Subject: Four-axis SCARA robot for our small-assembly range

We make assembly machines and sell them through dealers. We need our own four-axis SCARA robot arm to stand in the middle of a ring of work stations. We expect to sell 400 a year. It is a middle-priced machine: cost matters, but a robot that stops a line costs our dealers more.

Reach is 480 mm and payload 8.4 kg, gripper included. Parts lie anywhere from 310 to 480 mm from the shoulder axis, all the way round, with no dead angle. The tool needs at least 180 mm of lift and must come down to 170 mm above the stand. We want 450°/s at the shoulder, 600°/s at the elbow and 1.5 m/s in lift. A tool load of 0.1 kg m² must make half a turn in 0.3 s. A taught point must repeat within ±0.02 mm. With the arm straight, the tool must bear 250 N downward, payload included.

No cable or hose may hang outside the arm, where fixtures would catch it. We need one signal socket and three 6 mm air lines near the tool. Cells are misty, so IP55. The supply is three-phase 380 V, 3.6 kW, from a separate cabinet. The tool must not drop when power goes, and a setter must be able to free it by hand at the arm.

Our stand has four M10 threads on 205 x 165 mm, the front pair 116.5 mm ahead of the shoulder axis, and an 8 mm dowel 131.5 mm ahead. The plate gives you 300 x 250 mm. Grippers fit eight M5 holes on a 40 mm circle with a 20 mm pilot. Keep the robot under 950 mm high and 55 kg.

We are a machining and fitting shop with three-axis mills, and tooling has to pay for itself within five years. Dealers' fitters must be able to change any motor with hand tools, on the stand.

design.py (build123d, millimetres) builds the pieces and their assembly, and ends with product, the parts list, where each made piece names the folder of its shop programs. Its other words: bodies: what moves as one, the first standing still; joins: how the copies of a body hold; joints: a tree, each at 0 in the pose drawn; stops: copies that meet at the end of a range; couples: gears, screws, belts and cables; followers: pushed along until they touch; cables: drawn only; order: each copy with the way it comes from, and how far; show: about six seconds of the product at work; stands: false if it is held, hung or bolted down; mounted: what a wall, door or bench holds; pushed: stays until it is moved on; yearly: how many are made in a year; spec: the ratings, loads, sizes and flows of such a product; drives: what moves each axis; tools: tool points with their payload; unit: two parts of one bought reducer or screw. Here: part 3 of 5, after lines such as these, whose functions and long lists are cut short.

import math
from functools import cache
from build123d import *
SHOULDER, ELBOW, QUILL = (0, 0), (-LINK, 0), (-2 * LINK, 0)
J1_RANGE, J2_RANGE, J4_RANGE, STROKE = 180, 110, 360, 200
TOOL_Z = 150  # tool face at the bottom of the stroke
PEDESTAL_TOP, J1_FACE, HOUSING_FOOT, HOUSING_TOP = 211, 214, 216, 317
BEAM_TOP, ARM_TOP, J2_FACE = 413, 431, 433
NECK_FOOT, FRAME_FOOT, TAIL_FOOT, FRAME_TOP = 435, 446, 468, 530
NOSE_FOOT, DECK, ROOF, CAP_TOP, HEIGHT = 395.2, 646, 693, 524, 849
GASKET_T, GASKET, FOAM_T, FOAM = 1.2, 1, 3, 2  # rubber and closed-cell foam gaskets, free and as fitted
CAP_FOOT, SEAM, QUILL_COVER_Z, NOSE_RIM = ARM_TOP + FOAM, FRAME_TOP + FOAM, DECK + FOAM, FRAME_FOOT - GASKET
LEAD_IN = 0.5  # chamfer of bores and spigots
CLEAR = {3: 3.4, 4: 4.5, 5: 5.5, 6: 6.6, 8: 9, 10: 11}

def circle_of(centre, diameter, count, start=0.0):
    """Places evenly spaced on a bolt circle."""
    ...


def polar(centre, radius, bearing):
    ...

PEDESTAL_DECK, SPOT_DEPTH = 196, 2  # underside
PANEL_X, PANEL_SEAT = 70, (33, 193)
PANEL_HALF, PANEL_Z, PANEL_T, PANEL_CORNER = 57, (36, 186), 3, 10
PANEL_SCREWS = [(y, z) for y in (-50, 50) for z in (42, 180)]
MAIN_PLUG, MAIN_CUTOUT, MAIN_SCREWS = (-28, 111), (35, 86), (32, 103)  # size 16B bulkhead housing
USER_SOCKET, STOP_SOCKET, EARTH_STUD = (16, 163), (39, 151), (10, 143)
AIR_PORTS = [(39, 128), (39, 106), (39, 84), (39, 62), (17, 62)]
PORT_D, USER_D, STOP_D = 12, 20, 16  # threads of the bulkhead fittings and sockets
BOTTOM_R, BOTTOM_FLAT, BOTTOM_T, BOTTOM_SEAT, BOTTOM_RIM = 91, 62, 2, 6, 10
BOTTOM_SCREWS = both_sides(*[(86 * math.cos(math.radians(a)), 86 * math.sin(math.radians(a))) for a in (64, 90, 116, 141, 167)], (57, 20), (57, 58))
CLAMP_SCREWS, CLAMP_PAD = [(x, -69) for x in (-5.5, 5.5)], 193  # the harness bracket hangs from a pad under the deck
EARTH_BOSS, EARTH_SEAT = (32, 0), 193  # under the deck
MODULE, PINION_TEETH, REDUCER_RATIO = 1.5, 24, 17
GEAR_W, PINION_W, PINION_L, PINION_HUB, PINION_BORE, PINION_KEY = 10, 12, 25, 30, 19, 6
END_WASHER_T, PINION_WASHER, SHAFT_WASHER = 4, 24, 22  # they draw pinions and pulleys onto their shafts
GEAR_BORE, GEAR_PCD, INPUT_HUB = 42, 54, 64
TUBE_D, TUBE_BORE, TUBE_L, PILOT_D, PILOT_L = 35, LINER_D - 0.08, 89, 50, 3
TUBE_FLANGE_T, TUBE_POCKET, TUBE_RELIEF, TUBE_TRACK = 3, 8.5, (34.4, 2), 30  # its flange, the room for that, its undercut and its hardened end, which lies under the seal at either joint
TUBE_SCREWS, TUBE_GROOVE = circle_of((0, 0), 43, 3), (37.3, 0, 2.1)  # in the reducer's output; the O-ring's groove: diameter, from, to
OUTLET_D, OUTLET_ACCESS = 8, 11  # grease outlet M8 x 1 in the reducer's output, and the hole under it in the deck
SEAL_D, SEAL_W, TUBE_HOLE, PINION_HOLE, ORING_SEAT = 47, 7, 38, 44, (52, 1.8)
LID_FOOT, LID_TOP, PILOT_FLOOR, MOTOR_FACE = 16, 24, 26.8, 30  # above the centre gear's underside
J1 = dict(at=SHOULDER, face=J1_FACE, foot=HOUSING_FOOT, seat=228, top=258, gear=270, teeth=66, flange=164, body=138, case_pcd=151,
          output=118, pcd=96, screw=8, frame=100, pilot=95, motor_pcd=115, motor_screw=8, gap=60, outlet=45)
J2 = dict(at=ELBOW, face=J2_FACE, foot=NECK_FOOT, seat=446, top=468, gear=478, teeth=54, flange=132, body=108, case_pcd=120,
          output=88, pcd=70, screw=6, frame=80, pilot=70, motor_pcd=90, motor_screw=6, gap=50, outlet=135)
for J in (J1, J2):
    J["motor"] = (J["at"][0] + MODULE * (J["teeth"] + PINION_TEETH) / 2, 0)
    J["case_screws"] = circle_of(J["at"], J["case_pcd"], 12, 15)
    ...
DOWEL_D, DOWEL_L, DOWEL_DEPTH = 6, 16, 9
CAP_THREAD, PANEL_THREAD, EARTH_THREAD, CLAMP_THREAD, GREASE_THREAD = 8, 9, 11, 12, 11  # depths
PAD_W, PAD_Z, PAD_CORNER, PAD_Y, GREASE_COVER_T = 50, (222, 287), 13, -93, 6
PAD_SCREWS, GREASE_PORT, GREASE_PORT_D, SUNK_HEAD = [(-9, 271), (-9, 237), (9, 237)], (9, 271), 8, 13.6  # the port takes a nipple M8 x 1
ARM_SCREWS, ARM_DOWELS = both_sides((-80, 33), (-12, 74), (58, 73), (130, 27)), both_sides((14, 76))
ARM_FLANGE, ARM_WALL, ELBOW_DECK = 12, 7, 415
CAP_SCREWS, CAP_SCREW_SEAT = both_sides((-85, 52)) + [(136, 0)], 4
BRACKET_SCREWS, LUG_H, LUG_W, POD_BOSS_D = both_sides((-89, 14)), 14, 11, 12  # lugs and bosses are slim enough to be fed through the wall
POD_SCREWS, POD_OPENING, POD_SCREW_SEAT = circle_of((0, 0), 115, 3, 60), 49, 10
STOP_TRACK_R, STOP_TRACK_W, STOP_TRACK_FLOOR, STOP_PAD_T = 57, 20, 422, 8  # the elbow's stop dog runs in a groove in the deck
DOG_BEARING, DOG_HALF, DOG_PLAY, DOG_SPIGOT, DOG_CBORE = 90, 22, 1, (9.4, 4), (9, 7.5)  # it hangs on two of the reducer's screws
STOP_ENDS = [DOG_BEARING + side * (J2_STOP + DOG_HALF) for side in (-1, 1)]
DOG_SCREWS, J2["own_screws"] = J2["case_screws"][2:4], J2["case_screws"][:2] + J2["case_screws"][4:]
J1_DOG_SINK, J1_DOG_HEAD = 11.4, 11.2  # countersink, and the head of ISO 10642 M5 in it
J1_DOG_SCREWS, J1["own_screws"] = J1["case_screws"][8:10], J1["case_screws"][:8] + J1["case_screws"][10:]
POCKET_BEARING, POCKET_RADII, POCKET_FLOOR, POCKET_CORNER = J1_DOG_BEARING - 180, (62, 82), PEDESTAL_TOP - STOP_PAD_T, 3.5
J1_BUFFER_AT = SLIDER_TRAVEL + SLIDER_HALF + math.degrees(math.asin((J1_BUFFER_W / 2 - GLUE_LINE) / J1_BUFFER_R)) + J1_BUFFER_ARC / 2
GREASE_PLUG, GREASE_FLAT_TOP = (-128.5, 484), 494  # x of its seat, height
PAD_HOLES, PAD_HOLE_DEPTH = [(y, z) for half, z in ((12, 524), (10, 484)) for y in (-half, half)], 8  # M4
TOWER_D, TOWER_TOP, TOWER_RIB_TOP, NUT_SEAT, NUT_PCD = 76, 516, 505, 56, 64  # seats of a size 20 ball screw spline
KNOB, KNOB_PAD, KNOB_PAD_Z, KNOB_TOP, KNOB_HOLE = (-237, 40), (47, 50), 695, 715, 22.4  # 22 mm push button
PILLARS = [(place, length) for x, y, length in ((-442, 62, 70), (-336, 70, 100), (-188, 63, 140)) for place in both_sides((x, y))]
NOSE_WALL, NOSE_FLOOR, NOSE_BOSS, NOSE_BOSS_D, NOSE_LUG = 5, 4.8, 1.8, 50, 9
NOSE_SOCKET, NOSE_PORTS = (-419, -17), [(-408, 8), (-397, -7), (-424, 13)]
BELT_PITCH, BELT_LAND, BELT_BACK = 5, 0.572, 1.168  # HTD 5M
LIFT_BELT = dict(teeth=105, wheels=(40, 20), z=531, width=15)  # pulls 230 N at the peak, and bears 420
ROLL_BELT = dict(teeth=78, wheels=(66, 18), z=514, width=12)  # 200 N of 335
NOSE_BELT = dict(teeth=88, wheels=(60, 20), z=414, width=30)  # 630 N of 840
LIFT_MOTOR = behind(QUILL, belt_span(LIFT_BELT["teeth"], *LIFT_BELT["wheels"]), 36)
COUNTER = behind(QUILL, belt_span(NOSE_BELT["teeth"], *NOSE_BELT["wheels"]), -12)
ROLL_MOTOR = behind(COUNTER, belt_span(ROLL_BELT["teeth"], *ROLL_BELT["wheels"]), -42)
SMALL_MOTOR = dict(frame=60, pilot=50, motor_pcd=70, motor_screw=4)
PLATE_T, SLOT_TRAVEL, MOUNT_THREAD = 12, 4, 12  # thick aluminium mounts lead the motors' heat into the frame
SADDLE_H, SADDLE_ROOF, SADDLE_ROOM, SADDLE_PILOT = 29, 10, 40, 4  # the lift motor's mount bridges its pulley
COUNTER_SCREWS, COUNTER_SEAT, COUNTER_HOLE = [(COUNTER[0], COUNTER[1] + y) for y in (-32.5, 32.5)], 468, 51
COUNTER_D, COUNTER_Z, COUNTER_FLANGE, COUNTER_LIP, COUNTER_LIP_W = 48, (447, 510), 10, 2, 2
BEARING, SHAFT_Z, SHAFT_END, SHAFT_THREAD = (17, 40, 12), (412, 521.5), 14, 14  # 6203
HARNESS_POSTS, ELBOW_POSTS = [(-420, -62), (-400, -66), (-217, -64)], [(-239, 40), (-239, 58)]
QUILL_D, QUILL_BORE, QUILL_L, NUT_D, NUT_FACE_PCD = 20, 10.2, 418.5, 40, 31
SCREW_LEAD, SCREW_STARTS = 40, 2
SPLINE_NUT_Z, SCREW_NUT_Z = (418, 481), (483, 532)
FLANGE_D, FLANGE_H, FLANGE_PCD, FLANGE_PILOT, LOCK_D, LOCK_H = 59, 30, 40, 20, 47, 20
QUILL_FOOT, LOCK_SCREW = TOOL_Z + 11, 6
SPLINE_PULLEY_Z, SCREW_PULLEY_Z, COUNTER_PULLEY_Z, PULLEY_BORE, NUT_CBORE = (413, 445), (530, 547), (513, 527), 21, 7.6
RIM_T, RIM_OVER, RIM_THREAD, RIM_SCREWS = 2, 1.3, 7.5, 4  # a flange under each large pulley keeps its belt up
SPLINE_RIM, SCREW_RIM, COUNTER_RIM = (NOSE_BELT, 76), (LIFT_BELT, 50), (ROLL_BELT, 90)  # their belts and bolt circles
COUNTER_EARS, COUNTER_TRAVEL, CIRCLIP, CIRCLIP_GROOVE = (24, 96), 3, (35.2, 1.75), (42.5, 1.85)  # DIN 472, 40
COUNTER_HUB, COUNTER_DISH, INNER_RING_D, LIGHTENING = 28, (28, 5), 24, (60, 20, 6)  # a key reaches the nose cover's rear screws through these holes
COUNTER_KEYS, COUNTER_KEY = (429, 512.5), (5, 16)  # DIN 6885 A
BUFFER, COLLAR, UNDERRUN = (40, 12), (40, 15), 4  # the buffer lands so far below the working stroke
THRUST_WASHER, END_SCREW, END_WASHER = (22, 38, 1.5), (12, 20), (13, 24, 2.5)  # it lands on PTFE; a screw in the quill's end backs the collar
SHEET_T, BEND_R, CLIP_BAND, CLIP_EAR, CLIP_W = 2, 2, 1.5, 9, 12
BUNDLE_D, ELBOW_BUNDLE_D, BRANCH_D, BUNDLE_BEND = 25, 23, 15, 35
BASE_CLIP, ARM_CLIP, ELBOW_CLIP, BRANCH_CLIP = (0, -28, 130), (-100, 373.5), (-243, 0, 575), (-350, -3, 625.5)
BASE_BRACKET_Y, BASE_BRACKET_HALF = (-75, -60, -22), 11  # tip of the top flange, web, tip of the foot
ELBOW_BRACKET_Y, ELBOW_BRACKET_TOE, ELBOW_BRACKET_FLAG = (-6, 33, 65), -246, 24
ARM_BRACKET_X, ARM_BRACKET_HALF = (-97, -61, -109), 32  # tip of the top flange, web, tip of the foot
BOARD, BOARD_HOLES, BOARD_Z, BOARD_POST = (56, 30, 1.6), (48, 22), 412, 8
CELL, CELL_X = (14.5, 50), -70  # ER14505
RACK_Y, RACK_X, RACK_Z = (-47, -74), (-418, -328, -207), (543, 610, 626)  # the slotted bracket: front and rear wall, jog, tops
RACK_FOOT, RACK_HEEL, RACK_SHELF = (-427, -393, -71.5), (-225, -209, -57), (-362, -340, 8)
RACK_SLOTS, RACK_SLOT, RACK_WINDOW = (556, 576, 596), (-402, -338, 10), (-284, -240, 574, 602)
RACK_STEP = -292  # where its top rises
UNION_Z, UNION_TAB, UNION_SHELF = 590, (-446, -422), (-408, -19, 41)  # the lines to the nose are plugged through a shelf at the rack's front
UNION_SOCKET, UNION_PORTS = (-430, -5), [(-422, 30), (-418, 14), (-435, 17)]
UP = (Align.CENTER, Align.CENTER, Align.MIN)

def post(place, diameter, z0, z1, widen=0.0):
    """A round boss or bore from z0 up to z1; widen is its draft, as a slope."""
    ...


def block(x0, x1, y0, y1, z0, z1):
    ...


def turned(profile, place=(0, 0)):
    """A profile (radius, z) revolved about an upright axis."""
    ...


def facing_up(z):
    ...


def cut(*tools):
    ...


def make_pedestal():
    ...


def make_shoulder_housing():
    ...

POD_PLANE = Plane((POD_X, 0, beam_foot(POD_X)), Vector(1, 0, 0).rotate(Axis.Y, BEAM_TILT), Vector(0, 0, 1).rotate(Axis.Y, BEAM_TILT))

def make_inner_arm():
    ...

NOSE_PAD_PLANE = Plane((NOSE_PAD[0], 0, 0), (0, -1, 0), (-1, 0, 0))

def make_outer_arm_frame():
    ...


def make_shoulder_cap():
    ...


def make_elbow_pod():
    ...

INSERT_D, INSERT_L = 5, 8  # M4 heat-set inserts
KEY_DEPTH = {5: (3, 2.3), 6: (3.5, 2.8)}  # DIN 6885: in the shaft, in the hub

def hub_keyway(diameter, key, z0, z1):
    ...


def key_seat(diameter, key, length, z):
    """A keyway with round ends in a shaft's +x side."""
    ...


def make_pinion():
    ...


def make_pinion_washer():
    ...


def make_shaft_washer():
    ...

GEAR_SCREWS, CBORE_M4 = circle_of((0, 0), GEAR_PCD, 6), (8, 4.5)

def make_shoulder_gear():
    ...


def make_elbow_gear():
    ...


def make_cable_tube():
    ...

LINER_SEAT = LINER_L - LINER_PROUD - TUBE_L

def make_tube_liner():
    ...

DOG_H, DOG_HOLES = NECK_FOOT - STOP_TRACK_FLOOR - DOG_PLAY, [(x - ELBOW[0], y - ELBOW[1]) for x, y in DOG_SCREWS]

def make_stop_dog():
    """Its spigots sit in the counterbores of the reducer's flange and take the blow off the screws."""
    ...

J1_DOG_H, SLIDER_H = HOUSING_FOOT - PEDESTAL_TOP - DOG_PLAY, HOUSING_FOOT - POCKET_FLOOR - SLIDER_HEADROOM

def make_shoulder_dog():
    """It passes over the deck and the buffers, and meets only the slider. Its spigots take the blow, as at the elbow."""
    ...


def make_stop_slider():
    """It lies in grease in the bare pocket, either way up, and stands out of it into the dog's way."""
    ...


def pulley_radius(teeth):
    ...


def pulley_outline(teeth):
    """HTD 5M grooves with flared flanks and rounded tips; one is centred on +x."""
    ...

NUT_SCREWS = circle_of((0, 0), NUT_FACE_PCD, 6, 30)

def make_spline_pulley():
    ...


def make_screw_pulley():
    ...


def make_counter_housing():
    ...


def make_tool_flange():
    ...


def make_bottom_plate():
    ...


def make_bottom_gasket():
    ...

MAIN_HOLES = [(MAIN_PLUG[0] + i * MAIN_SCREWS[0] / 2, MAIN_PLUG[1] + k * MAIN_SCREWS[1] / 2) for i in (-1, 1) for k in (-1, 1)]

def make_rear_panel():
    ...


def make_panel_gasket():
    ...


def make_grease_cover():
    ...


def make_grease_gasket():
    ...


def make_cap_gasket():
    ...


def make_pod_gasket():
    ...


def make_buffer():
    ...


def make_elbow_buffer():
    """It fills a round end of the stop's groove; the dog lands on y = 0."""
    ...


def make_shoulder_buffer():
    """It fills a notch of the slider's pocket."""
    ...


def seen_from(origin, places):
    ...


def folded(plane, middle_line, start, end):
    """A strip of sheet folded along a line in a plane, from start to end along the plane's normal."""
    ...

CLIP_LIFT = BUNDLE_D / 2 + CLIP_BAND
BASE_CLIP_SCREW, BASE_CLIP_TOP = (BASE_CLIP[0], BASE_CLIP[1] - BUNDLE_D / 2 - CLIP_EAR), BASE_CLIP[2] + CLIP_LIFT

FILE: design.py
def make_base_bracket():
    (tip, web, toe), top, foot = BASE_BRACKET_Y, CLAMP_PAD - SHEET_T / 2, BASE_CLIP_TOP + SHEET_T / 2
    with BuildPart() as bracket:
        add(folded(Plane.YZ, [(tip, top), (web, top), (web, foot), (toe, foot)], -BASE_BRACKET_HALF, BASE_BRACKET_HALF))
        cut(*[post(p, CLEAR[4], top - 2, top + 2) for p in CLAMP_SCREWS], post(BASE_CLIP_SCREW, CLEAR[5], foot - 2, foot + 2))
    return bracket.part


ELBOW_WEB_X, ELBOW_CLIP_SCREW = ELBOW_CLIP[0] + ELBOW_BUNDLE_D / 2 + CLIP_BAND, (ELBOW_CLIP[1] + ELBOW_BUNDLE_D / 2 + CLIP_EAR, ELBOW_CLIP[2])
ELBOW_FLAG_Z = [ELBOW_CLIP[2] + side * ELBOW_BRACKET_FLAG / 2 for side in (-1, 1)]


def make_elbow_bracket():
    """It holds the harness over the elbow, so that the twist ends short of the plugs."""
    (tip, near, far), web, foot = ELBOW_BRACKET_Y, ELBOW_WEB_X + SHEET_T / 2, FRAME_TOP + SHEET_T / 2
    with BuildPart() as bracket:
        add(folded(Plane.XZ, [(ELBOW_BRACKET_TOE, foot), (web, foot), (web, ELBOW_FLAG_Z[1])], -far, -near))
        add(block(ELBOW_WEB_X, ELBOW_WEB_X + SHEET_T, tip, far, *ELBOW_FLAG_Z))
        cut(*[post(p, CLEAR[5], foot - 2, foot + 2) for p in ELBOW_POSTS], Plane.YZ.offset(web) * post(ELBOW_CLIP_SCREW, CLEAR[5], -2, 2))
    return bracket.part


ARM_CLIP_SCREW, CELL_CLIP_SCREW = (ARM_CLIP[0], BUNDLE_D / 2 + CLIP_EAR), (CELL_X - CELL[0] / 2 - CLIP_EAR, 0)
BOARD_POSTS, BOARD_POST_D = [(i * BOARD_HOLES[0] / 2, BOARD_Z + k * BOARD_HOLES[1] / 2) for i in (-1, 1) for k in (-1, 1)], 4.2


def make_shoulder_bracket():
    (tip, web, toe), top, foot = ARM_BRACKET_X, ARM_TOP + SHEET_T / 2, ARM_CLIP[1] + CLIP_LIFT + SHEET_T / 2
    with BuildPart() as bracket:
        add(folded(Plane.XZ, [(tip, top), (web, top), (web, foot), (toe, foot)], -ARM_BRACKET_HALF, ARM_BRACKET_HALF))
        cut(*[post(p, CLEAR[4], top - 2, top + 2) for p in BRACKET_SCREWS], post(CELL_CLIP_SCREW, CLEAR[5], top - 2, top + 2))
        cut(post(ARM_CLIP_SCREW, CLEAR[5], foot - 2, foot + 2), *[Plane.YZ.offset(web) * post(p, BOARD_POST_D, -2, 2) for p in BOARD_POSTS])
    return bracket.part


BRANCH_CLIP_SCREW = (BRANCH_CLIP[0], BRANCH_CLIP[1] - BRANCH_D / 2 - CLIP_EAR)
RACK_SHELF_TOP = BRANCH_CLIP[2] - BRANCH_D / 2 - CLIP_BAND


def rack_openings(shift=0.0):
    """Three slots, and a window behind the jog, in (x, z)."""
    x0, x1, z0, z1 = RACK_WINDOW
    with BuildSketch() as openings:
        with Locations(*[(sum(RACK_SLOT[:2]) / 2, z) for z in RACK_SLOTS]):
            RectangleRounded(RACK_SLOT[1] - RACK_SLOT[0], RACK_SLOT[2], 2)
        with Locations(((x0 + x1) / 2 + shift, (z0 + z1) / 2)):
            RectangleRounded(x1 - x0, z1 - z0, 2)
    return openings.sketch


def make_harness_rack():
    (front, rear), (x0, jog, x1), (z0, z1, z2) = RACK_Y, RACK_X, RACK_Z
    foot, shelf, unions = FRAME_TOP + SHEET_T / 2, RACK_SHELF_TOP - SHEET_T / 2, UNION_Z - SHEET_T / 2
    with BuildPart() as rack:
        add(folded(Plane.XY, [(UNION_TAB[0], front), (jog, front), (jog, rear), (x1, rear)], z0, z2))
        cut(block(x0, RACK_STEP, rear - 5, front + 5, z1, z2), block(UNION_TAB[0], x0, rear, front + 5, UNION_Z - 8, z2))
        add(folded(Plane.YZ, [(RACK_FOOT[2], foot), (front, foot), (front, z0 + 1)], *RACK_FOOT[:2]))
        add(folded(Plane.YZ, [(front, z1 - 1), (front, shelf), (RACK_SHELF[2], shelf)], *RACK_SHELF[:2]))
        add(folded(Plane.YZ, [(RACK_HEEL[2], foot), (rear, foot), (rear, z0 + 1)], *RACK_HEEL[:2]))
        add(folded(Plane.YZ, [(front, z0), (front, unions), (UNION_SHELF[2], unions)], *UNION_TAB))
        add(block(UNION_TAB[0], *UNION_SHELF, UNION_Z - SHEET_T, UNION_Z))
        cut(post(UNION_SOCKET, USER_D + 0.3, unions - 2, unions + 2), *[post(p, PORT_D + 0.3, unions - 2, unions + 2) for p in UNION_PORTS])
        extrude(Plane.XZ * rack_openings(), amount=90, mode=Mode.SUBTRACT)
        cut(*[post(p, CLEAR[5], foot - 2, foot + 2) for p in HARNESS_POSTS], post(BRANCH_CLIP_SCREW, CLEAR[5], shelf - 2, shelf + 2))
    return rack.part


def make_battery_board():
    with BuildPart() as board:
        with BuildSketch():
            Rectangle(*BOARD[:2])
            with GridLocations(*BOARD_HOLES, 2, 2):
                Circle(1.6, mode=Mode.SUBTRACT)
        extrude(amount=BOARD[2])
    return board.part


# ================================================================ bought parts, drawn to their outside sizes
HEX_KEY = {3: 2.5, 4: 3, 5: 4, 6: 5, 8: 6, 12: 10}


def hexagon(across_flats, z0, z1):
    with BuildPart() as prism:
        with BuildSketch(facing_up(z0)):
            RegularPolygon(across_flats / 2, 6, major_radius=False)
        extrude(amount=z1 - z0)
    return prism.part


def sleeve(inside, outside, z0, z1):
    return turned([(inside / 2, z0), (outside / 2, z0), (outside / 2, z1), (inside / 2, z1)])


def screw(size, length, head, key):
    top, r = head[-1][1], size / 2
    with BuildPart() as part:
        add(turned([(0, -length), (r - 0.45, -length), (r, 0.45 - length), *head, (0, top)]))
        cut(hexagon(key, top - 0.42 * size, top))
    return part.part


@cache
def make_cap_screw(size, length):
    r = {3: 5.5, 4: 7, 5: 8.5, 6: 10, 8: 13, 12: 18}[size] / 2
    return screw(size, length, [(size / 2, 0), (r, 0), (r, 0.9 * size), (r - 0.09 * size, size)], HEX_KEY[size])


@cache
def make_button_screw(size, length):
    r, high = {3: 5.7, 4: 7.6, 5: 9.5, 6: 10.5}[size] / 2, 0.55 * size
    return screw(size, length, [(size / 2, 0), (r, 0), (r, 0.15 * high), (0.85 * r, 0.55 * high), (0.55 * r, high)], {3: 2, 4: 2.5, 5: 3, 6: 4}[size])


@cache
def make_sunk_screw(size, length):
    return screw(size, length, [(size / 2, -0.62 * size), (1.12 * size, 0)], {5: 3, 6: 4}[size])


def make_outlet_plug():
    return screw(OUTLET_D, 8, [(OUTLET_D / 2, 0)], 4)


def make_grease_plug():
    return screw(8, 8, [(4, 0), (6, 0), (6, 2.5), (5.5, 3)], 4)


def make_nut(size, across_flats, high):
    with BuildPart() as nut:
        add(hexagon(across_flats, 0, high))
        Hole(size / 2)
    return nut.part


def make_lock_nut(size, across_flats, hex_high, high):
    r = across_flats / 2
    with BuildPart() as nut:
        add(hexagon(across_flats, 0, hex_high))
        add(turned([(0, hex_high), (0.94 * r, hex_high), (0.94 * r, high - 0.5), (0.8 * r, high), (0, high)]))
        Hole(size / 2)
    return nut.part


def make_ring(inside, outside, high):
    with BuildPart() as part:
        add(sleeve(inside, outside, 0, high))
    return part.part


def make_insert():
    with BuildPart() as insert:
        add(sleeve(4, INSERT_D, -INSERT_L, 0))
    return insert.part


def make_dowel():
    with BuildPart() as pin:
        Cylinder(DOWEL_D / 2, DOWEL_L, align=UP)
        chamfer(pin.edges().filter_by(GeomType.CIRCLE), 0.6)
    return pin.part


def make_o_ring(inside, cord):
    with BuildPart() as o_ring:
        Torus((inside + cord) / 2, cord / 2)
    return o_ring.part


def make_lip_seal(shaft, outside, wide):
    r, rim = shaft / 2, outside / 2
    with BuildPart() as seal:
        add(turned([(r + 1, wide), (rim, wide), (rim, 0), (rim - 1.5, 0), (rim - 1.5, wide - 1.5), (r + 2, wide - 1.5), (r + 2, 0.6), (r, 0.6), (r, 1.6)]))
    return seal.part


def make_key(key, length):
    """DIN 6885 A; it lies along x on z = 0."""
    with BuildPart() as part:
        with BuildSketch():
            SlotOverall(length, key)
        extrude(amount=key)
        chamfer(part.faces().sort_by(Axis.Z)[0].edges() + part.faces().sort_by(Axis.Z)[-1].edges(), 0.3 if key > 4 else 0.2)
    return part.part


def make_standoff(size, across_flats, length, stud):
    """Its stud points up from its top; its thread is in its foot, on z = 0."""
    with BuildPart() as part:
        add(hexagon(across_flats, 0, length))
        add(post((0, 0), size, length, length + stud))
        cut(post((0, 0), size, 0, 2.6 * size))
    return part.part


def make_circlip():
    with BuildPart() as clip:
        add(sleeve(CIRCLIP[0], CIRCLIP_GROOVE[0], 0, CIRCLIP[1]))
        cut(block(0, 25, -4, 4, 0, 2))
    return clip.part

def make_p_clip(diameter):
    """It lies on z = 0, round a bundle along y; its ear is on +x."""
    r = diameter / 2
    with BuildPart() as clip:
        with BuildSketch(Plane.XZ):
            with Locations((0, r + CLIP_BAND)):
                Circle(r + CLIP_BAND)
            Rectangle(r + CLIP_EAR + 6, CLIP_BAND, align=(Align.MIN, Align.MIN))
            with Locations((0, r + CLIP_BAND)):
                Circle(r, mode=Mode.SUBTRACT)
        extrude(amount=CLIP_W / 2, both=True)
        cut(post((r + CLIP_EAR, 0), CLEAR[5], 0, CLIP_BAND))
    return clip.part


def make_cell():
    with BuildPart() as cell:
        Cylinder(CELL[0] / 2, CELL[1])
        chamfer(cell.edges().filter_by(GeomType.CIRCLE), 0.6)
    return cell.part


# ---------------------------------------------------------------- hollow cycloidal reducers; z = 0 is the output face
def reducer_levels(joint):
    return [joint[k] - joint["face"] for k in ("foot", "seat", "top", "gear")] + [2 * joint["screw"] + 3]


def about(joint, places):
    return seen_from(joint["at"], places)


def make_reducer_case(joint):
    foot, seat, top, _, flange_top = reducer_levels(joint)
    body, rim, inner = joint["body"] / 2 - 0.02, joint["flange"] / 2, joint["output"] / 2 + 0.3
    with BuildPart() as case:
        add(turned([(inner, foot), (rim, foot), (rim, seat), (body, seat), (body, seat + 3), (body - 2.4, seat + 3), (body - 2.4, seat + 7), (body, seat + 7),
                    (body, top - 2), (body - 2, top), (PILOT_D / 2 + 0.05, top), (PILOT_D / 2 + 0.05, top - 5), (body - 5, top - 5), (body - 5, flange_top + 0.3),
                    (inner, flange_top + 0.3)]))
        cut(*[turned([(0, foot), (4.75, foot), (4.75, foot + 5.5), (2.75, foot + 5.5), (2.75, seat), (0, seat)], p) for p in about(joint, joint["case_screws"])])
    return case.part


def make_reducer_bearing(joint):
    _, _, top, _, flange_top = reducer_levels(joint)
    return make_ring(joint["output"] - 23.9, joint["body"] - 10.04, top - 5 - flange_top - 0.3)


def make_reducer_output(joint):
    _, _, top, _, flange_top = reducer_levels(joint)
    r, pilot, tube = joint["output"] / 2, PILOT_D / 2 - 0.015, TUBE_D / 2 + 0.015
    with BuildPart() as output:
        add(turned([(tube + LEAD_IN, -PILOT_L), (pilot - LEAD_IN, -PILOT_L), (pilot, LEAD_IN - PILOT_L), (pilot, 0), (r, 0), (r, flange_top + 0.25), (r - 12, flange_top + 0.25),
                    (r - 12, top - 5.1), (PILOT_D / 2 + 0.05, top - 5.1), (PILOT_D / 2 + 0.05, 4), (tube, 4), (tube, LEAD_IN - PILOT_L)]))
        cut(*[post(p, joint["screw"], 0, 2 * joint["screw"]) for p in about(joint, joint["screws"])], post(about(joint, [joint["dowel"]])[0], DOWEL_D + 0.03, 0, 9))
        cut(post((0, 0), *TUBE_GROOVE), *[post(p, 3, -PILOT_L, PILOT_L + 0.5) for p in TUBE_SCREWS])
        cut(*[post(about(joint, [joint["drain"]])[0], d, 0, z) for d, z in ((OUTLET_D, GREASE_THREAD), (OUTLET_D - 1, flange_top + 3))])
    return output.part


def make_reducer_input(joint):
    _, _, top, gear, _ = reducer_levels(joint)
    inner, pilot = TUBE_D / 2 + 1, GEAR_BORE / 2 - 0.015
    with BuildPart() as shaft:
        add(turned([(inner, 4.1), (PILOT_D / 2, 4.1), (PILOT_D / 2, top + 0.1), (INPUT_HUB / 2, top + 0.1), (INPUT_HUB / 2, gear), (pilot, gear), (pilot, gear + 5.5),
                    (pilot - LEAD_IN, gear + 6), (inner, gear + 6)]))
        cut(*[post(p, 4, gear - 8, gear) for p in GEAR_SCREWS])
    return shaft.part


# ---------------------------------------------------------------- servomotors; z = 0 is the flange face, the shaft points down, the plugs to +x
BIG = dict(J1, flange_t=12, length=147, brake=0, encoder=45, shaft=PINION_BORE, key=PINION_KEY, end=(6, 16), plug_z=115)
MEDIUM = dict(J2, flange_t=10, length=88, brake=0, encoder=27, shaft=PINION_BORE, key=PINION_KEY, end=(6, 16), plug_z=67)
SMALL = dict(SMALL_MOTOR, flange_t=8, length=66, brake=30, encoder=24, shaft=14, key=5, end=(5, 14), plug_z=85)
SHAFT_L, MOTOR_KEY, PLUG, SMALL_COLLAR = 30, (20, -18), (12, 16), 4


def motor_section(motor, z0, z1):
    """The square frame, with its corners recessed for the screws."""
    frame = motor["frame"]
    with BuildPart() as section:
        with BuildSketch(facing_up(z0)):
            Rectangle(frame, frame)
            with PolarLocations(motor["motor_pcd"] / 2 + frame / 2, 4, 45):
                SlotCenterToCenter(frame, 1.6 * motor["motor_screw"] + 2.5, mode=Mode.SUBTRACT)
        extrude(amount=z1 - z0)
    return section.part


def motor_plug(motor, z, root):
    return block(root, motor["frame"] / 2 + PLUG[0], -PLUG[1] / 2, PLUG[1] / 2, z - 7, z + 7)


def make_motor_stator(motor):
    frame, length, journal = motor["frame"], motor["length"], motor["shaft"] + 5
    with BuildPart() as stator:
        with BuildSketch():
            RectangleRounded(frame, frame, frame / 12)
            with Locations(*circle_of((0, 0), motor["motor_pcd"], 4, 45)):
                Circle(CLEAR[motor["motor_screw"]] / 2, mode=Mode.SUBTRACT)
        extrude(amount=motor["flange_t"])
        add(motor_section(motor, motor["flange_t"], length))
        add(turned([(0, -3), (motor["pilot"] / 2 - 0.5, -3), (motor["pilot"] / 2, -2.5), (motor["pilot"] / 2, 0), (0, 0)]))
        if not motor["brake"]:
            add(motor_plug(motor, motor["plug_z"], 0))
        cut(post((0, 0), journal + 0.1, -3, length), post((0, 0), frame / 2 + 1, 14, length - 12))
    return stator.part


def make_motor_brake(motor):
    z0, z1 = motor["length"], motor["length"] + motor["brake"]
    with BuildPart() as brake:
        add(motor_section(motor, z0, z1))
        add(motor_plug(motor, motor["plug_z"], 0))
        cut(post((0, 0), motor["shaft"] + 5.1, z0, z1))
    return brake.part


def encoder_plug_z(motor):
    return motor["length"] + motor["brake"] + motor["encoder"] / 2


def make_motor_encoder(motor):
    z0, r = motor["length"] + motor["brake"], 0.38 * motor["frame"] + 3
    with BuildPart() as encoder:
        add(turned([(0, z0), (r, z0), (r - 1, z0 + motor["encoder"] - 2), (r - 3, z0 + motor["encoder"]), (0, z0 + motor["encoder"])]))
        add(motor_plug(motor, encoder_plug_z(motor), 0))
        cut(post((0, 0), 9.1, z0, z0 + 10.1))
    return encoder.part


def make_motor_rotor(motor):
    r, core, length, top = motor["shaft"] / 2 - 0.01, motor["frame"] / 4, motor["length"], motor["length"] + motor["brake"] - 0.1
    journal, collar = motor["shaft"] / 2 + 2.5, -SMALL_COLLAR if motor["brake"] else PINION_L - SHAFT_L - 1
    with BuildPart() as rotor:
        add(turned([(0, -SHAFT_L), (r - LEAD_IN, -SHAFT_L), (r, LEAD_IN - SHAFT_L), (r, collar), (journal, collar), (journal, 14.1), (core, 14.1), (core, length - 12.1),
                    (journal, length - 12.1), (journal, top), (4.5, top), (4.5, top + 10), (0, top + 10)]))
        cut(key_seat(motor["shaft"], motor["key"], *MOTOR_KEY), post((0, 0), motor["end"][0], -SHAFT_L, motor["end"][1] - SHAFT_L))
    return rotor.part


# ---------------------------------------------------------------- ball screw spline, belts and stock pulleys
SPLINE_GROOVE = 1.2


def spline_rows(diameter, z0, z1):
    return [post((side * (QUILL_D / 2 + 0.2), 0), diameter, z0, z1) for side in (1, -1)]


def make_quill():
    turn = Wire([Edge.make_helix(SCREW_LEAD, SCREW_LEAD, QUILL_D / 2 + 0.6)])
    track = Solid.sweep(Face(Wire.make_circle(1.3, Plane(turn @ 0, z_dir=turn % 0))), turn, is_frenet=True)
    with BuildPart() as quill:
        Cylinder(QUILL_D / 2 - 0.01, QUILL_L, align=UP, rotation=(0, 0, 10))
        chamfer(quill.edges().filter_by(GeomType.CIRCLE), 0.8)
        for start in range(SCREW_STARTS):
            for k in range(int(QUILL_L / SCREW_LEAD) - 1):
                cut(Location((0, 0, LOCK_H + 3 + k * SCREW_LEAD), 360 * start / SCREW_STARTS) * track)
        cut(*spline_rows(2 * SPLINE_GROOVE, -1, QUILL_L + 1))
        Hole(QUILL_BORE / 2)
        cut(post((0, 0), END_SCREW[0], QUILL_L - END_SCREW[1] - 2, QUILL_L))
    return quill.part


NUT_BEARING, NUT_FACE_THREAD = 25, 12


def nut_body(length, face_to_flange):
    """The turning part of a nut; its pulley face is z = 0 and its bearing begins so far above."""
    r, z = NUT_D / 2 - 0.015, face_to_flange
    with BuildPart() as nut:
        add(turned([(QUILL_D / 2 + 0.04, 0), (r - LEAD_IN, 0), (r, LEAD_IN), (r, z + 5), (r + 3, z + 5), (r + 3, z + NUT_BEARING - 5), (r, z + NUT_BEARING - 5),
                    (r, z + NUT_BEARING + 1), (r - 4, z + NUT_BEARING + 1), (r - 4, length), (QUILL_D / 2 + 0.04, length)]))
        cut(*[post(p, 4, 0, NUT_FACE_THREAD) for p in NUT_SCREWS])
    return nut.part


def make_spline_nut():
    with BuildPart() as nut:
        add(nut_body(SPLINE_NUT_Z[1] - SPLINE_NUT_Z[0], FRAME_FOOT - 6 - SPLINE_NUT_Z[0]))
        add(spline_rows(2 * SPLINE_GROOVE - 0.08, 12, 58))  # its rows of balls
    return nut.part


def make_screw_nut():
    return nut_body(SCREW_NUT_Z[1] - SCREW_NUT_Z[0], SCREW_NUT_Z[1] - TOWER_TOP - 6)


def make_nut_bearing():
    r, seat = NUT_D / 2 + 0.04, NUT_SEAT / 2 - 0.015
    with BuildPart() as housing:
        add(turned([(r, 0), (36, 0), (36, 6), (seat, 6), (seat, NUT_BEARING - 1), (seat - 1, NUT_BEARING), (r, NUT_BEARING), (r, NUT_BEARING - 4.95),
                    (r + 3, NUT_BEARING - 4.95), (r + 3, 4.95), (r, 4.95)]))
        cut(*[post(p, CLEAR[4], 0, 6) for p in circle_of((0, 0), NUT_PCD, 6, 30)])
    return housing.part


def make_locking_ring():
    with BuildPart() as lock:
        add(sleeve(QUILL_D - 0.04, LOCK_D + 0.02, 0, LOCK_H))
        cut(block(0, LOCK_D, -0.6, 0.6, 0, LOCK_H))
        with Locations(*[(x, y, LOCK_H) for x, y in circle_of((0, 0), 35, 8, 22.5)]):  # its own screws draw the cones together
            add(make_cap_screw(LOCK_SCREW, 8))
    return lock.part


def make_stop_collar():
    with BuildPart() as collar:
        add(sleeve(QUILL_D - 0.04, COLLAR[0], 0, COLLAR[1]))
        cut(block(-0.8, 0.8, 0, COLLAR[0], 0, COLLAR[1]), block(9, 20, 10, 20, 2.5, COLLAR[1] - 2.5))
        with Locations(Location((9, 14.5, COLLAR[1] / 2), (0, 90, 0))):
            add(make_cap_screw(5, 18))
    return collar.part


def belt_layout(belt, first, second, phase):
    """Where a belt's teeth begin, given the first pulley's turn; and the turn that this asks of the second."""
    r1, r2 = (n * BELT_PITCH / math.tau for n in belt["wheels"])
    span, heading = math.dist(first, second), math.atan2(second[1] - first[1], second[0] - first[0])
    a = math.asin((r1 - r2) / span)
    start = r1 * (math.pi / 2 - a - math.radians(phase) + heading) % BELT_PITCH
    turn = math.degrees(heading + math.pi / 2 - a - (start - span * math.cos(a)) / r2) % (360 / belt["wheels"][1])
    belt.update(radii=(r1, r2), span=span, lean=a, start=start, place=Location((*first, belt["z"]), math.degrees(heading)))
    return turn


LIFT_TURN = belt_layout(LIFT_BELT, QUILL, LIFT_MOTOR, 0)
COUNTER_TURN = belt_layout(NOSE_BELT, QUILL, COUNTER, 0)
ROLL_TURN = belt_layout(ROLL_BELT, COUNTER, ROLL_MOTOR, COUNTER_TURN)


def make_belt(belt):
    (r1, r2), span, a = belt["radii"], belt["span"], belt["lean"]
    run, wrap = span * math.cos(a), r2 * (math.pi - 2 * a)

    def along(s, out):
        s %= belt["teeth"] * BELT_PITCH
        if s < run:
            return (r1 + out) * math.sin(a) + s * math.cos(a), (r1 + out) * math.cos(a) - s * math.sin(a)
        if s < run + wrap:
            t = math.pi / 2 - a - (s - run) / r2
            return span + (r2 + out) * math.cos(t), (r2 + out) * math.sin(t)
        s -= run + wrap
        if s < run:
            return span + (r2 + out) * math.sin(a) - s * math.cos(a), -(r2 + out) * math.cos(a) - s * math.sin(a)
        t = a - math.pi / 2 - (s - run) / r1
        return (r1 + out) * math.cos(t), (r1 + out) * math.sin(t)

    tooth = [(-1.55, 0), (-1.35, 1.2), (-0.6, 2), (0.6, 2), (1.35, 1.2), (1.55, 0)]
    inside = [along(belt["start"] + k * BELT_PITCH + u, -BELT_LAND - depth) for k in range(belt["teeth"]) for u, depth in tooth]
    ends = [along(s, BELT_BACK) for s in (0, run, run + wrap, 2 * run + wrap)]
    with BuildPart() as part:
        with BuildLine() as back:
            Line(ends[0], ends[1])
            ThreePointArc(ends[1], (span + r2 + BELT_BACK, 0), ends[2])
            Line(ends[2], ends[3])
            ThreePointArc(ends[3], (-r1 - BELT_BACK, 0), ends[0])
        extrude(Face(back.wire(), [Wire.make_polygon(inside)]), amount=belt["width"], dir=(0, 0, 1))
    return part.part


PULLEY_RIM, MOTOR_HUB = 2.5, 22  # flange and play beside the belt; hub


def make_stock_pulley(belt, shaft, key, shoulder):
    """The flanged pulley at a belt's driving end; its hub reaches up to the shaft's shoulder."""
    teeth, top = belt["wheels"][1], belt["width"] + 2 * PULLEY_RIM
    with BuildPart() as pulley:
        extrude(pulley_outline(teeth), amount=top, dir=(0, 0, 1))
        add([post((0, 0), 2 * pulley_radius(teeth) + 5, z, z + 1.5) for z in (0, top - 1.5)])
        add(post((0, 0), MOTOR_HUB, top, shoulder - belt["z"] + PULLEY_RIM))
        Hole(shaft / 2)
        cut(hub_keyway(shaft, key, 0, 60))
    return pulley.part


# ---------------------------------------------------------------- connectors; z = 0 is the panel's outer face for the main connector, its back for sockets and air ports
def make_connector_housing():
    """Size 16B bulkhead housing, on z = 0; its length lies along y."""
    with BuildPart() as housing:
        with BuildSketch():
            RectangleRounded(43, 113, 4)
            with GridLocations(*MAIN_SCREWS, 2, 2):
                Circle(CLEAR[4] / 2, mode=Mode.SUBTRACT)
        extrude(amount=4)
        with BuildSketch():
            RectangleRounded(43, 90, 5)
        extrude(amount=25)
        with BuildSketch(Plane.YZ):  # pins of the levers
            with Locations((-33, 16), (33, 16)):
                Circle(3)
        extrude(amount=25, both=True)
        cut(block(-17, 17, -39, 39, 0, 25))
    return housing.part


def make_connector_insert():
    with BuildPart() as insert:
        add(block(-17, 17, -39, 39, -22, 31))
        with Locations((0, 0, 31)):
            with GridLocations(6.5, 6.5, 4, 10):
                Box(3.5, 3.5, 8, mode=Mode.SUBTRACT)
    return insert.part


def make_connector_lever():
    cheek = [(23, 13), (31, 7), (42, 11), (47, 21), (58, 23), (65, 30), (65, 35), (46, 36), (35, 40), (22, 40), (19, 35), (27, 33), (29, 28), (22, 23)]
    with BuildPart() as lever:
        with BuildSketch(Plane.YZ.offset(21.7), Plane.YZ.offset(-23.7)) as cheeks:
            Polygon(*cheek, align=None)
            fillet(cheeks.vertices(), 2)
            with Locations((33, 16)):
                Circle(3, mode=Mode.SUBTRACT)
        extrude(amount=2)
        add(block(-22, 22, 58, 64, 31, 34))
    return lever.part


def make_round_socket(thread, front):
    r = thread / 2
    with BuildPart() as socket:
        add(turned([(0, -9), (r - 1, -9), (r - 1, -2.5), (r + 2, -2.5), (r + 2, 0), (r, 0), (r, front), (r - 1.5, front), (r - 1.5, 4), (0, 4)]))
        add([post(p, 1.4, 4, front - 2) for p in circle_of((0, 0), r, 7) + [(0, 0)]])
        add(block(-1, 1, r - 2.5, r - 1, 4, front))  # key
    return socket.part


USER_PLUG = (23, 8, 22)  # across, thread, length


def make_user_plug():
    """Its coupling nut goes on from z = 0; the cable leaves at its top."""
    r, (_, deep, high) = USER_PLUG[0] / 2, USER_PLUG
    with BuildPart() as plug:
        add(turned([(USER_D / 2, 0), (r, 0), (r, deep + 3), (r - 4, deep + 4), (5, high), (0, high), (0, deep), (USER_D / 2, deep)]))
    return plug.part


def make_air_port():
    with BuildPart() as port:
        add(turned([(0, -11), (5, -11), (5, -9), (PORT_D / 2, -9), (PORT_D / 2, 9), (4.2, 9), (4.2, 10), (5.2, 10), (5.2, 11), (0, 11)]))
        add(hexagon(14, -4, 0))
        Hole(2)
        cut(post((0, 0), 6, -11, -2), post((0, 0), 6, 2, 11))
    return port.part


def make_port_plug():
    with BuildPart() as plug:
        add(turned([(0, -17), (4, -17), (4, -11), (3, -11), (3, -2.5), (2.5, -2), (0, -2)]))
    return plug.part


def make_earth_lug():
    with BuildPart() as lug:
        add(post((0, 0), 8, 0, 0.8))
        add(block(-2, 2, -14, -3, 0, 0.8))
        add(block(-2, 2, -14, -8, 0, 4))
        Hole(2.15)
    return lug.part


def make_release_button():
    high = KNOB_TOP - KNOB_PAD_Z
    with BuildPart() as button:
        add(turned([(0, -28), (10, -28), (10, -12), (11, -12), (11, 0), (15.5, 0), (15.5, 3), (14.5, 4), (13, 15), (10.5, high - 1), (8, high), (0, high)]))
    return button.part


# ================================================================ where things stand
def down(places, z):
    """Screws whose shanks point down; anything else upright."""
    return [Location((x, y, z)) for x, y in places]


def up(places, z):
    return [Location((x, y, z), (180, 0, 0)) for x, y in places]


def on(plane, places, height=0.0, turn=(0, 0, 0)):
    return [Location(plane) * Location((x, y, height), turn) for x, y in places]


def at(place, z, turn=0.0):
    return Location((*place, z), turn)


FLIP = Rot(180, 0, 0)
PANEL = Plane.YZ.offset(PANEL_X)
PAD = Plane.XZ.offset(-PAD_Y + GASKET)
SQUEEZE, FOAM_SQUEEZE = (GASKET_T - GASKET) / 2, (FOAM_T - FOAM) / 2
ELBOW_WEB, ARM_WEB = Plane.YZ.offset(ELBOW_WEB_X), Plane.YZ.offset(ARM_BRACKET_X[1] - SHEET_T / 2)
PINION_TURN = 180 / PINION_TEETH
LIFT_FACE, ROLL_FACE = FRAME_TOP + SADDLE_H, FRAME_TOP + PLATE_T
NOSE_IN = NOSE_FOOT + NOSE_BOSS + NOSE_FLOOR
OVERRUN = NOSE_FOOT - QUILL_FOOT - LOCK_H - LOCK_SCREW - STROKE  # from the top of the working stroke to the hard stop
NOSE_PULLEY_Z = NOSE_BELT["z"] - PULLEY_RIM
ARM_CLIP_Z = ARM_CLIP[1] + CLIP_LIFT
CELL_Z = ARM_TOP + SHEET_T + CLIP_BAND + CELL[0] / 2
MOTOR_PULLEYS = [at(LIFT_MOTOR, LIFT_BELT["z"] - PULLEY_RIM, LIFT_TURN), at(ROLL_MOTOR, ROLL_BELT["z"] - PULLEY_RIM, ROLL_TURN)]
SMALL_ROTORS = [at(LIFT_MOTOR, LIFT_FACE, LIFT_TURN), at(ROLL_MOTOR, ROLL_FACE, ROLL_TURN)]
SMALL_STATORS = [at(LIFT_MOTOR, LIFT_FACE), at(ROLL_MOTOR, ROLL_FACE)]
ROTORS = [at(j["motor"], j["gear"] + MOTOR_FACE, PINION_TURN) for j in (J1, J2)]
STATORS = [at(j["motor"], j["gear"] + MOTOR_FACE, turn) for j, turn in ((J1, 180), (J2, -90))]
TUBES = [at(j["at"], j["face"] - PILOT_L - TUBE_FLANGE_T) for j in (J1, J2)]
RIMS = [(at(QUILL, SPLINE_PULLEY_Z[0] - RIM_T), SPLINE_RIM), (at(QUILL, SCREW_PULLEY_Z[0] - RIM_T), SCREW_RIM), (at(COUNTER, COUNTER_PULLEY_Z[0] - RIM_T, COUNTER_TURN), COUNTER_RIM)]
SHAFT_ENDS = [at(COUNTER, NOSE_PULLEY_Z) * FLIP, at(COUNTER, COUNTER_PULLEY_Z[1] - COUNTER_DISH[1]), *[p * FLIP for p in MOTOR_PULLEYS]]
BUFFER_Z = SCREW_PULLEY_Z[1] + UNDERRUN + THRUST_WASHER[2]
USER_PLUG_Z = UNION_Z - 15 + USER_PLUG[1]


def moved(place, places):
    return [(place[0] + x, place[1] + y) for x, y in places]


def key_on(shaft, diameter, key, z):
    return shaft * Pos(diameter / 2 - KEY_DEPTH[key][0], 0, z) * Rot(0, 90, 0)


if __name__ == "__main__":
    tube, pinion, dowel, seal = make_cable_tube(), make_pinion(), make_dowel(), make_lip_seal(TUBE_D, SEAL_D, SEAL_W)
    nut_m4, nut_m5, port_nut, socket_nut = make_lock_nut(4, 7, 3.2, 5), make_lock_nut(5, 8, 4.7, 6.2), make_nut(PORT_D, 14, 3), make_nut(USER_D, 23, 2)
    air_port, user_socket, lever, bundle_clip = make_air_port(), make_round_socket(USER_D, 15), make_connector_lever(), make_p_clip(BUNDLE_D)
    small_stator, small_brake, small_encoder, small_rotor = make_motor_stator(SMALL), make_motor_brake(SMALL), make_motor_encoder(SMALL), make_motor_rotor(SMALL)
    inner_ring, outer_ring = make_ring(BEARING[0], 24.4, BEARING[2]), make_ring(24.9, BEARING[1], BEARING[2])
    insert, board_post, nut_bearing = make_insert(), make_ring(3, BOARD_POST_D, BOARD_POST), make_nut_bearing()
    pinion_washer, shaft_washer, washer_m5, washer_m6 = make_pinion_washer(), make_shaft_washer(), make_ring(5.3, 10, 1), make_ring(6.4, 12, 1.6)
    key_6, key_5, counter_key, motor_o_ring = make_key(6, MOTOR_KEY[0]), make_key(5, MOTOR_KEY[0]), make_key(*COUNTER_KEY), make_o_ring(47, 2.5)
    sunk_screw, liner, outlet_plug, elbow_buffer = make_sunk_screw(6, 16), make_tube_liner(), make_outlet_plug(), make_elbow_buffer()
    pillars = {length: make_standoff(4, 7, length, 6) for length in {length for _, length in PILLARS}}
    earth_lug, port_plug, tube_o_ring, shoulder_buffer = make_earth_lug(), make_port_plug(), make_o_ring(34.6, 1.5), make_shoulder_buffer()
    counter = at(COUNTER, 0, COUNTER_TURN)
    clip_screws = [*up([BASE_CLIP_SCREW], BASE_CLIP_TOP - CLIP_BAND), *up([ARM_CLIP_SCREW], ARM_CLIP_Z - CLIP_BAND),
                   *down([CELL_CLIP_SCREW], ARM_TOP + SHEET_T + CLIP_BAND), *down([BRANCH_CLIP_SCREW], RACK_SHELF_TOP + CLIP_BAND), *on(ELBOW_WEB, [ELBOW_CLIP_SCREW], SHEET_T)]
    assembly = Compound(children=[
        Location() * make_pedestal(),  # Pedestal-1
        Location((0, 0, BOTTOM_SEAT - GASKET - SQUEEZE)) * make_bottom_gasket(),  # Bottom gasket-1
        Location((0, 0, BOTTOM_SEAT - GASKET - BOTTOM_T)) * make_bottom_plate(),  # Bottom plate-1
        *[p * make_button_screw(3, 8) for p in up(BOTTOM_SCREWS, BOTTOM_SEAT - GASKET - BOTTOM_T)],  # Bottom screw
        Location(PANEL.offset(-FOAM - FOAM_SQUEEZE)) * make_panel_gasket(),  # Panel gasket-1
        Location(PANEL) * make_rear_panel(),  # Rear panel-1
        *[p * make_button_screw(4, 10) for p in on(PANEL, PANEL_SCREWS, PANEL_T)],  # Panel screw
        on(PANEL, [MAIN_PLUG], PANEL_T)[0] * make_connector_housing(),  # Main connector housing-1
        on(PANEL, [MAIN_PLUG], PANEL_T)[0] * make_connector_insert(),  # Main connector insert-1
        *[on(PANEL, [MAIN_PLUG], PANEL_T, (0, 0, turn))[0] * lever for turn in (0, 180)],  # Main connector lever
        *[p * make_cap_screw(4, 14) for p in on(PANEL, MAIN_HOLES, PANEL_T + 4)],  # Connector screw
        *[p * nut_m4 for p in on(PANEL, MAIN_HOLES, 0, (180, 0, 0))],  # Connector nut
        *[p * make_button_screw(4, 10) for p in on(PANEL, [EARTH_STUD], PANEL_T) + up([EARTH_BOSS], EARTH_SEAT - 1.3)],  # Earth screw
        *[p * Rot(0, 180, 0) * earth_lug for p in on(PANEL, [EARTH_STUD]) + down([EARTH_BOSS], EARTH_SEAT)],  # Earth lug
        at(EARTH_BOSS, EARTH_SEAT - 1.3) * make_ring(4.3, 9, 0.5),  # Earth washer-1
        on(PANEL, [EARTH_STUD], -0.8, (180, 0, 0))[0] * nut_m4,  # Earth nut-1
        *[p * user_socket for p in on(PANEL, [USER_SOCKET]) + up([NOSE_SOCKET], NOSE_IN) + up([UNION_SOCKET], UNION_Z)],  # User socket
        *[p * socket_nut for p in on(PANEL, [USER_SOCKET], PANEL_T) + up([NOSE_SOCKET], NOSE_IN - NOSE_FLOOR) + up([UNION_SOCKET], UNION_Z - SHEET_T)],  # User socket nut
        at(UNION_SOCKET, USER_PLUG_Z) * FLIP * make_user_plug(),  # User plug-1
        on(PANEL, [STOP_SOCKET])[0] * make_round_socket(STOP_D, 11.5),  # Release socket-1
        on(PANEL, [STOP_SOCKET], PANEL_T)[0] * make_nut(STOP_D, 18, 2),  # Release socket nut-1
        *[p * air_port for p in on(PANEL, AIR_PORTS) + up(NOSE_PORTS, NOSE_IN) + up(UNION_PORTS, UNION_Z)],  # Air port
        *[p * port_nut for p in on(PANEL, AIR_PORTS, PANEL_T) + up(NOSE_PORTS, NOSE_IN - NOSE_FLOOR) + up(UNION_PORTS, UNION_Z - SHEET_T)],  # Air port nut
        on(PANEL, [AIR_PORTS[4]])[0] * port_plug,  # Port plug-1
        Location() * make_base_bracket(),  # Base bracket-1
        *[p * make_cap_screw(4, 12) for p in up(CLAMP_SCREWS, CLAMP_PAD - SHEET_T) + down(BRACKET_SCREWS, ARM_TOP + SHEET_T)],  # Bracket screw
        *[p * bundle_clip for p in (at(BASE_CLIP[:2], BASE_CLIP_TOP, -90) * FLIP, at((ARM_CLIP[0], 0), ARM_CLIP_Z, 90) * FLIP)],  # Harness clip
        *[p * make_button_screw(5, 12) for p in clip_screws],  # Clip screw
        *[p * Pos(0, 0, -CLIP_BAND - SHEET_T) * FLIP * nut_m5 for p in clip_screws],  # Clip nut
        *[p * tube for p in TUBES],  # Cable tube
        *[t * p * make_button_screw(3, 8) for t in TUBES for p in up(TUBE_SCREWS, 0)],  # Tube screw
        *[p * Pos(0, 0, -LINER_SEAT) * liner for p in TUBES],  # Tube liner
        *[at(j["at"], j["face"] + sum(TUBE_GROOVE[1:]) / 2) * tube_o_ring for j in (J1, J2)],  # Tube O-ring
        *[at(j["drain"], j["face"]) * FLIP * outlet_plug for j in (J1, J2)],  # Outlet plug
        *[at(j["at"], j["gear"] + LID_FOOT) * seal for j in (J1, J2)],  # Tube seal
        *[at(j["dowel"], j["face"] - DOWEL_L / 2) * dowel for j in (J1, J2)],  # Reducer dowel
        at(SHOULDER, J1_FACE) * make_reducer_output(J1),  # J1 reducer output-1
        at(SHOULDER, J1_FACE) * make_reducer_case(J1),  # J1 reducer case-1
        at(SHOULDER, J1_FACE + reducer_levels(J1)[4] + 0.3) * make_reducer_bearing(J1),  # J1 main bearing-1
        at(SHOULDER, J1_FACE) * make_reducer_input(J1),  # J1 reducer input-1
        at(SHOULDER, J1["seat"] + 5) * make_o_ring(133, 3),  # J1 O-ring-1
        *[p * make_cap_screw(8, 30) for p in up(J1["screws"], PEDESTAL_DECK + SPOT_DEPTH)],  # J1 output screw
        *[p * make_cap_screw(5, 16) for j in (J1, J2) for p in up(j["own_screws"], j["foot"] + 5.5)],  # Case screw
        at(SHOULDER, HOUSING_FOOT - J1_DOG_H) * make_shoulder_dog(),  # Shoulder dog-1
        *[p * make_sunk_screw(5, 25) for p in up(J1_DOG_SCREWS, HOUSING_FOOT - J1_DOG_H + (J1_DOG_SINK - J1_DOG_HEAD) / 2)],  # Shoulder dog screw
        at(SHOULDER, POCKET_FLOOR) * make_stop_slider(),  # Stop slider-1
        *[at(SHOULDER, POCKET_FLOOR, side * J1_BUFFER_AT) * shoulder_buffer for side in (-1, 1)],  # Shoulder buffer
        at(SHOULDER, J1["gear"]) * make_shoulder_gear(),  # Shoulder gear-1
        *[p * make_cap_screw(4, 12) for j in (J1, J2) for p in down(moved(j["at"], GEAR_SCREWS), j["gear"] + GEAR_W - CBORE_M4[1])],  # Gear screw
        Location() * make_shoulder_housing(),  # Shoulder housing-1
        Location(PAD.offset(-GASKET - SQUEEZE)) * make_grease_gasket(),  # Grease gasket-1
        Location(PAD) * make_grease_cover(),  # Grease cover-1
        *[p * sunk_screw for p in on(PAD, PAD_SCREWS, GREASE_COVER_T - 0.08)],  # Grease cover screw
        STATORS[0] * make_motor_stator(BIG),  # J1 motor stator-1
        STATORS[0] * make_motor_encoder(BIG),  # J1 encoder-1
        ROTORS[0] * make_motor_rotor(BIG),  # J1 motor rotor-1
        *[p * make_cap_screw(8, 25) for p in down(J1["motor_screws"], J1["gear"] + MOTOR_FACE + BIG["flange_t"])],  # J1 motor screw
        *[at(j["motor"], j["gear"] + PILOT_FLOOR - ORING_SEAT[1] + 1) * motor_o_ring for j in (J1, J2)],  # Motor O-ring
        *[key_on(p, PINION_BORE, PINION_KEY, MOTOR_KEY[1]) * key_6 for p in ROTORS],  # Pinion key
        *[p * Pos(0, 0, -SHAFT_L - 1) * pinion for p in ROTORS],  # Pinion
        *[p * Pos(0, 0, -SHAFT_L - 1 - END_WASHER_T) * pinion_washer for p in ROTORS],  # Pinion washer
        *[p * Pos(0, 0, -SHAFT_L - 1 - END_WASHER_T) * FLIP * make_button_screw(6, 16) for p in ROTORS],  # Pinion screw
        Location() * make_inner_arm(),  # Inner arm-1

        *[p * dowel for p in down(ARM_DOWELS, HOUSING_TOP - DOWEL_L / 2)],  # Arm dowel
        *[p * make_cap_screw(8, 25) for p in down(ARM_SCREWS, HOUSING_TOP + ARM_FLANGE)],  # Arm screw
        Location() * make_shoulder_bracket(),  # Shoulder bracket-1
        *[p * board_post for p in on(ARM_WEB, BOARD_POSTS)],  # Board standoff
        on(ARM_WEB, [(0, BOARD_Z)], BOARD_POST)[0] * make_battery_board(),  # Battery board-1
        *[p * make_button_screw(3, 8) for p in on(ARM_WEB, BOARD_POSTS, BOARD_POST + BOARD[2])],  # Board screw
        at((CELL_X, 0), ARM_TOP + SHEET_T, 180) * make_p_clip(CELL[0] - 0.04),  # Battery clip-1
        Location((CELL_X, 0, CELL_Z), (90, 0, 0)) * make_cell(),  # Encoder battery-1
        Location((0, 0, ARM_TOP - FOAM_SQUEEZE)) * make_cap_gasket(),  # Cap gasket-1
        Location() * make_shoulder_cap(),  # Shoulder cap-1
        *[p * make_cap_screw(4, 12) for p in down(CAP_SCREWS, CAP_FOOT + CAP_SCREW_SEAT)],  # Cap screw
        Location(POD_PLANE.offset(-FOAM - FOAM_SQUEEZE)) * make_pod_gasket(),  # Pod gasket-1
        Location(POD_PLANE.offset(-FOAM)) * make_elbow_pod(),  # Elbow pod-1
        *[p * make_cap_screw(4, 20) for p in on(POD_PLANE, POD_SCREWS, -FOAM - POD_SCREW_SEAT, (180, 0, 0))],  # Pod screw
        at(ELBOW, J2_FACE) * make_reducer_output(J2),  # J2 reducer output-1
        at(ELBOW, J2_FACE) * make_reducer_case(J2),  # J2 reducer case-1
        at(ELBOW, J2_FACE + reducer_levels(J2)[4] + 0.3) * make_reducer_bearing(J2),  # J2 main bearing-1
        at(ELBOW, J2_FACE) * make_reducer_input(J2),  # J2 reducer input-1
        at(ELBOW, J2["seat"] + 5) * make_o_ring(103, 3),  # J2 O-ring-1
        *[p * make_cap_screw(6, 25) for p in up(J2["screws"], ELBOW_DECK + SPOT_DEPTH)],  # J2 output screw
        at(ELBOW, J2["gear"]) * make_elbow_gear(),  # Elbow gear-1
        Location() * make_outer_arm_frame(),  # Outer arm frame-1
        at(ELBOW, NECK_FOOT - DOG_H) * make_stop_dog(),  # Stop dog-1
        *[p * make_cap_screw(5, 25) for p in up(DOG_SCREWS, NECK_FOOT - DOG_H + DOG_CBORE[1])],  # Dog screw
        *[at(polar(ELBOW, STOP_TRACK_R, end), STOP_TRACK_FLOOR, end + turn) * elbow_buffer for end, turn in zip(STOP_ENDS, (180, 0))],  # Elbow buffer
        *[p * make_button_screw(4, 6) for p in on(NOSE_PAD_PLANE, PAD_HOLES)],  # Blanking screw
        on(Plane.YZ.offset(GREASE_PLUG[0]), [(0, GREASE_PLUG[1])])[0] * make_ring(8.2, 12, 1),  # Sealing ring-1
        on(Plane.YZ.offset(GREASE_PLUG[0]), [(0, GREASE_PLUG[1])], 1)[0] * make_grease_plug(),  # Grease plug-1
        STATORS[1] * make_motor_stator(MEDIUM),  # J2 motor stator-1
        STATORS[1] * make_motor_encoder(MEDIUM),  # J2 encoder-1
        ROTORS[1] * make_motor_rotor(MEDIUM),  # J2 motor rotor-1
        *[p * make_cap_screw(6, 20) for p in down(J2["motor_screws"], J2["gear"] + MOTOR_FACE + MEDIUM["flange_t"])],  # J2 motor screw
        at(QUILL, QUILL_FOOT) * make_quill(),  # Quill-1
        at(QUILL, QUILL_FOOT + QUILL_L) * make_ring(*END_WASHER),  # Quill washer-1
        at(QUILL, QUILL_FOOT + QUILL_L + END_WASHER[2]) * make_cap_screw(*END_SCREW),  # Quill screw-1
        at(QUILL, SPLINE_NUT_Z[0]) * make_spline_nut(),  # Spline nut-1
        at(QUILL, FRAME_FOOT - 6) * nut_bearing,  # Spline nut bearing-1
        at(QUILL, SCREW_NUT_Z[1]) * FLIP * make_screw_nut(),  # Screw nut-1
        at(QUILL, TOWER_TOP + 6) * FLIP * nut_bearing,  # Screw nut bearing-1
        *[p * make_cap_screw(4, 12) for p in up(circle_of(QUILL, NUT_PCD, 6, 30), FRAME_FOOT - 6) + down(circle_of(QUILL, NUT_PCD, 6, 30), TOWER_TOP + 6)],  # Nut bearing screw
        at(QUILL, SPLINE_PULLEY_Z[0]) * make_spline_pulley(),  # Spline pulley-1
        *[p * make_cap_screw(4, 12) for p in up(moved(QUILL, NUT_SCREWS), SPLINE_PULLEY_Z[0])],  # Spline pulley screw
        at(QUILL, SCREW_PULLEY_Z[0]) * make_screw_pulley(),  # Screw pulley-1
        *[p * make_cap_screw(4, 20) for p in down(moved(QUILL, NUT_SCREWS), SCREW_PULLEY_Z[1] - CBORE_M4[1])],  # Screw pulley screw
        at(QUILL, BUFFER_Z - THRUST_WASHER[2]) * make_ring(*THRUST_WASHER),  # Thrust washer-1
        at(QUILL, BUFFER_Z) * make_buffer(),  # Buffer-1
        at(QUILL, BUFFER_Z + BUFFER[1]) * make_stop_collar(),  # Stop collar-1
        at(QUILL, TOOL_Z) * make_tool_flange(),  # Tool flange-1
        at(QUILL, QUILL_FOOT) * make_locking_ring(),  # Locking ring-1
        at(COUNTER, COUNTER_Z[0]) * make_counter_housing(),  # Counter housing-1
        *[p * washer_m6 for p in down(COUNTER_SCREWS, COUNTER_SEAT + COUNTER_FLANGE)],  # Counter washer
        *[p * make_cap_screw(6, 25) for p in down(COUNTER_SCREWS, COUNTER_SEAT + COUNTER_FLANGE + 1.6)],  # Counter screw
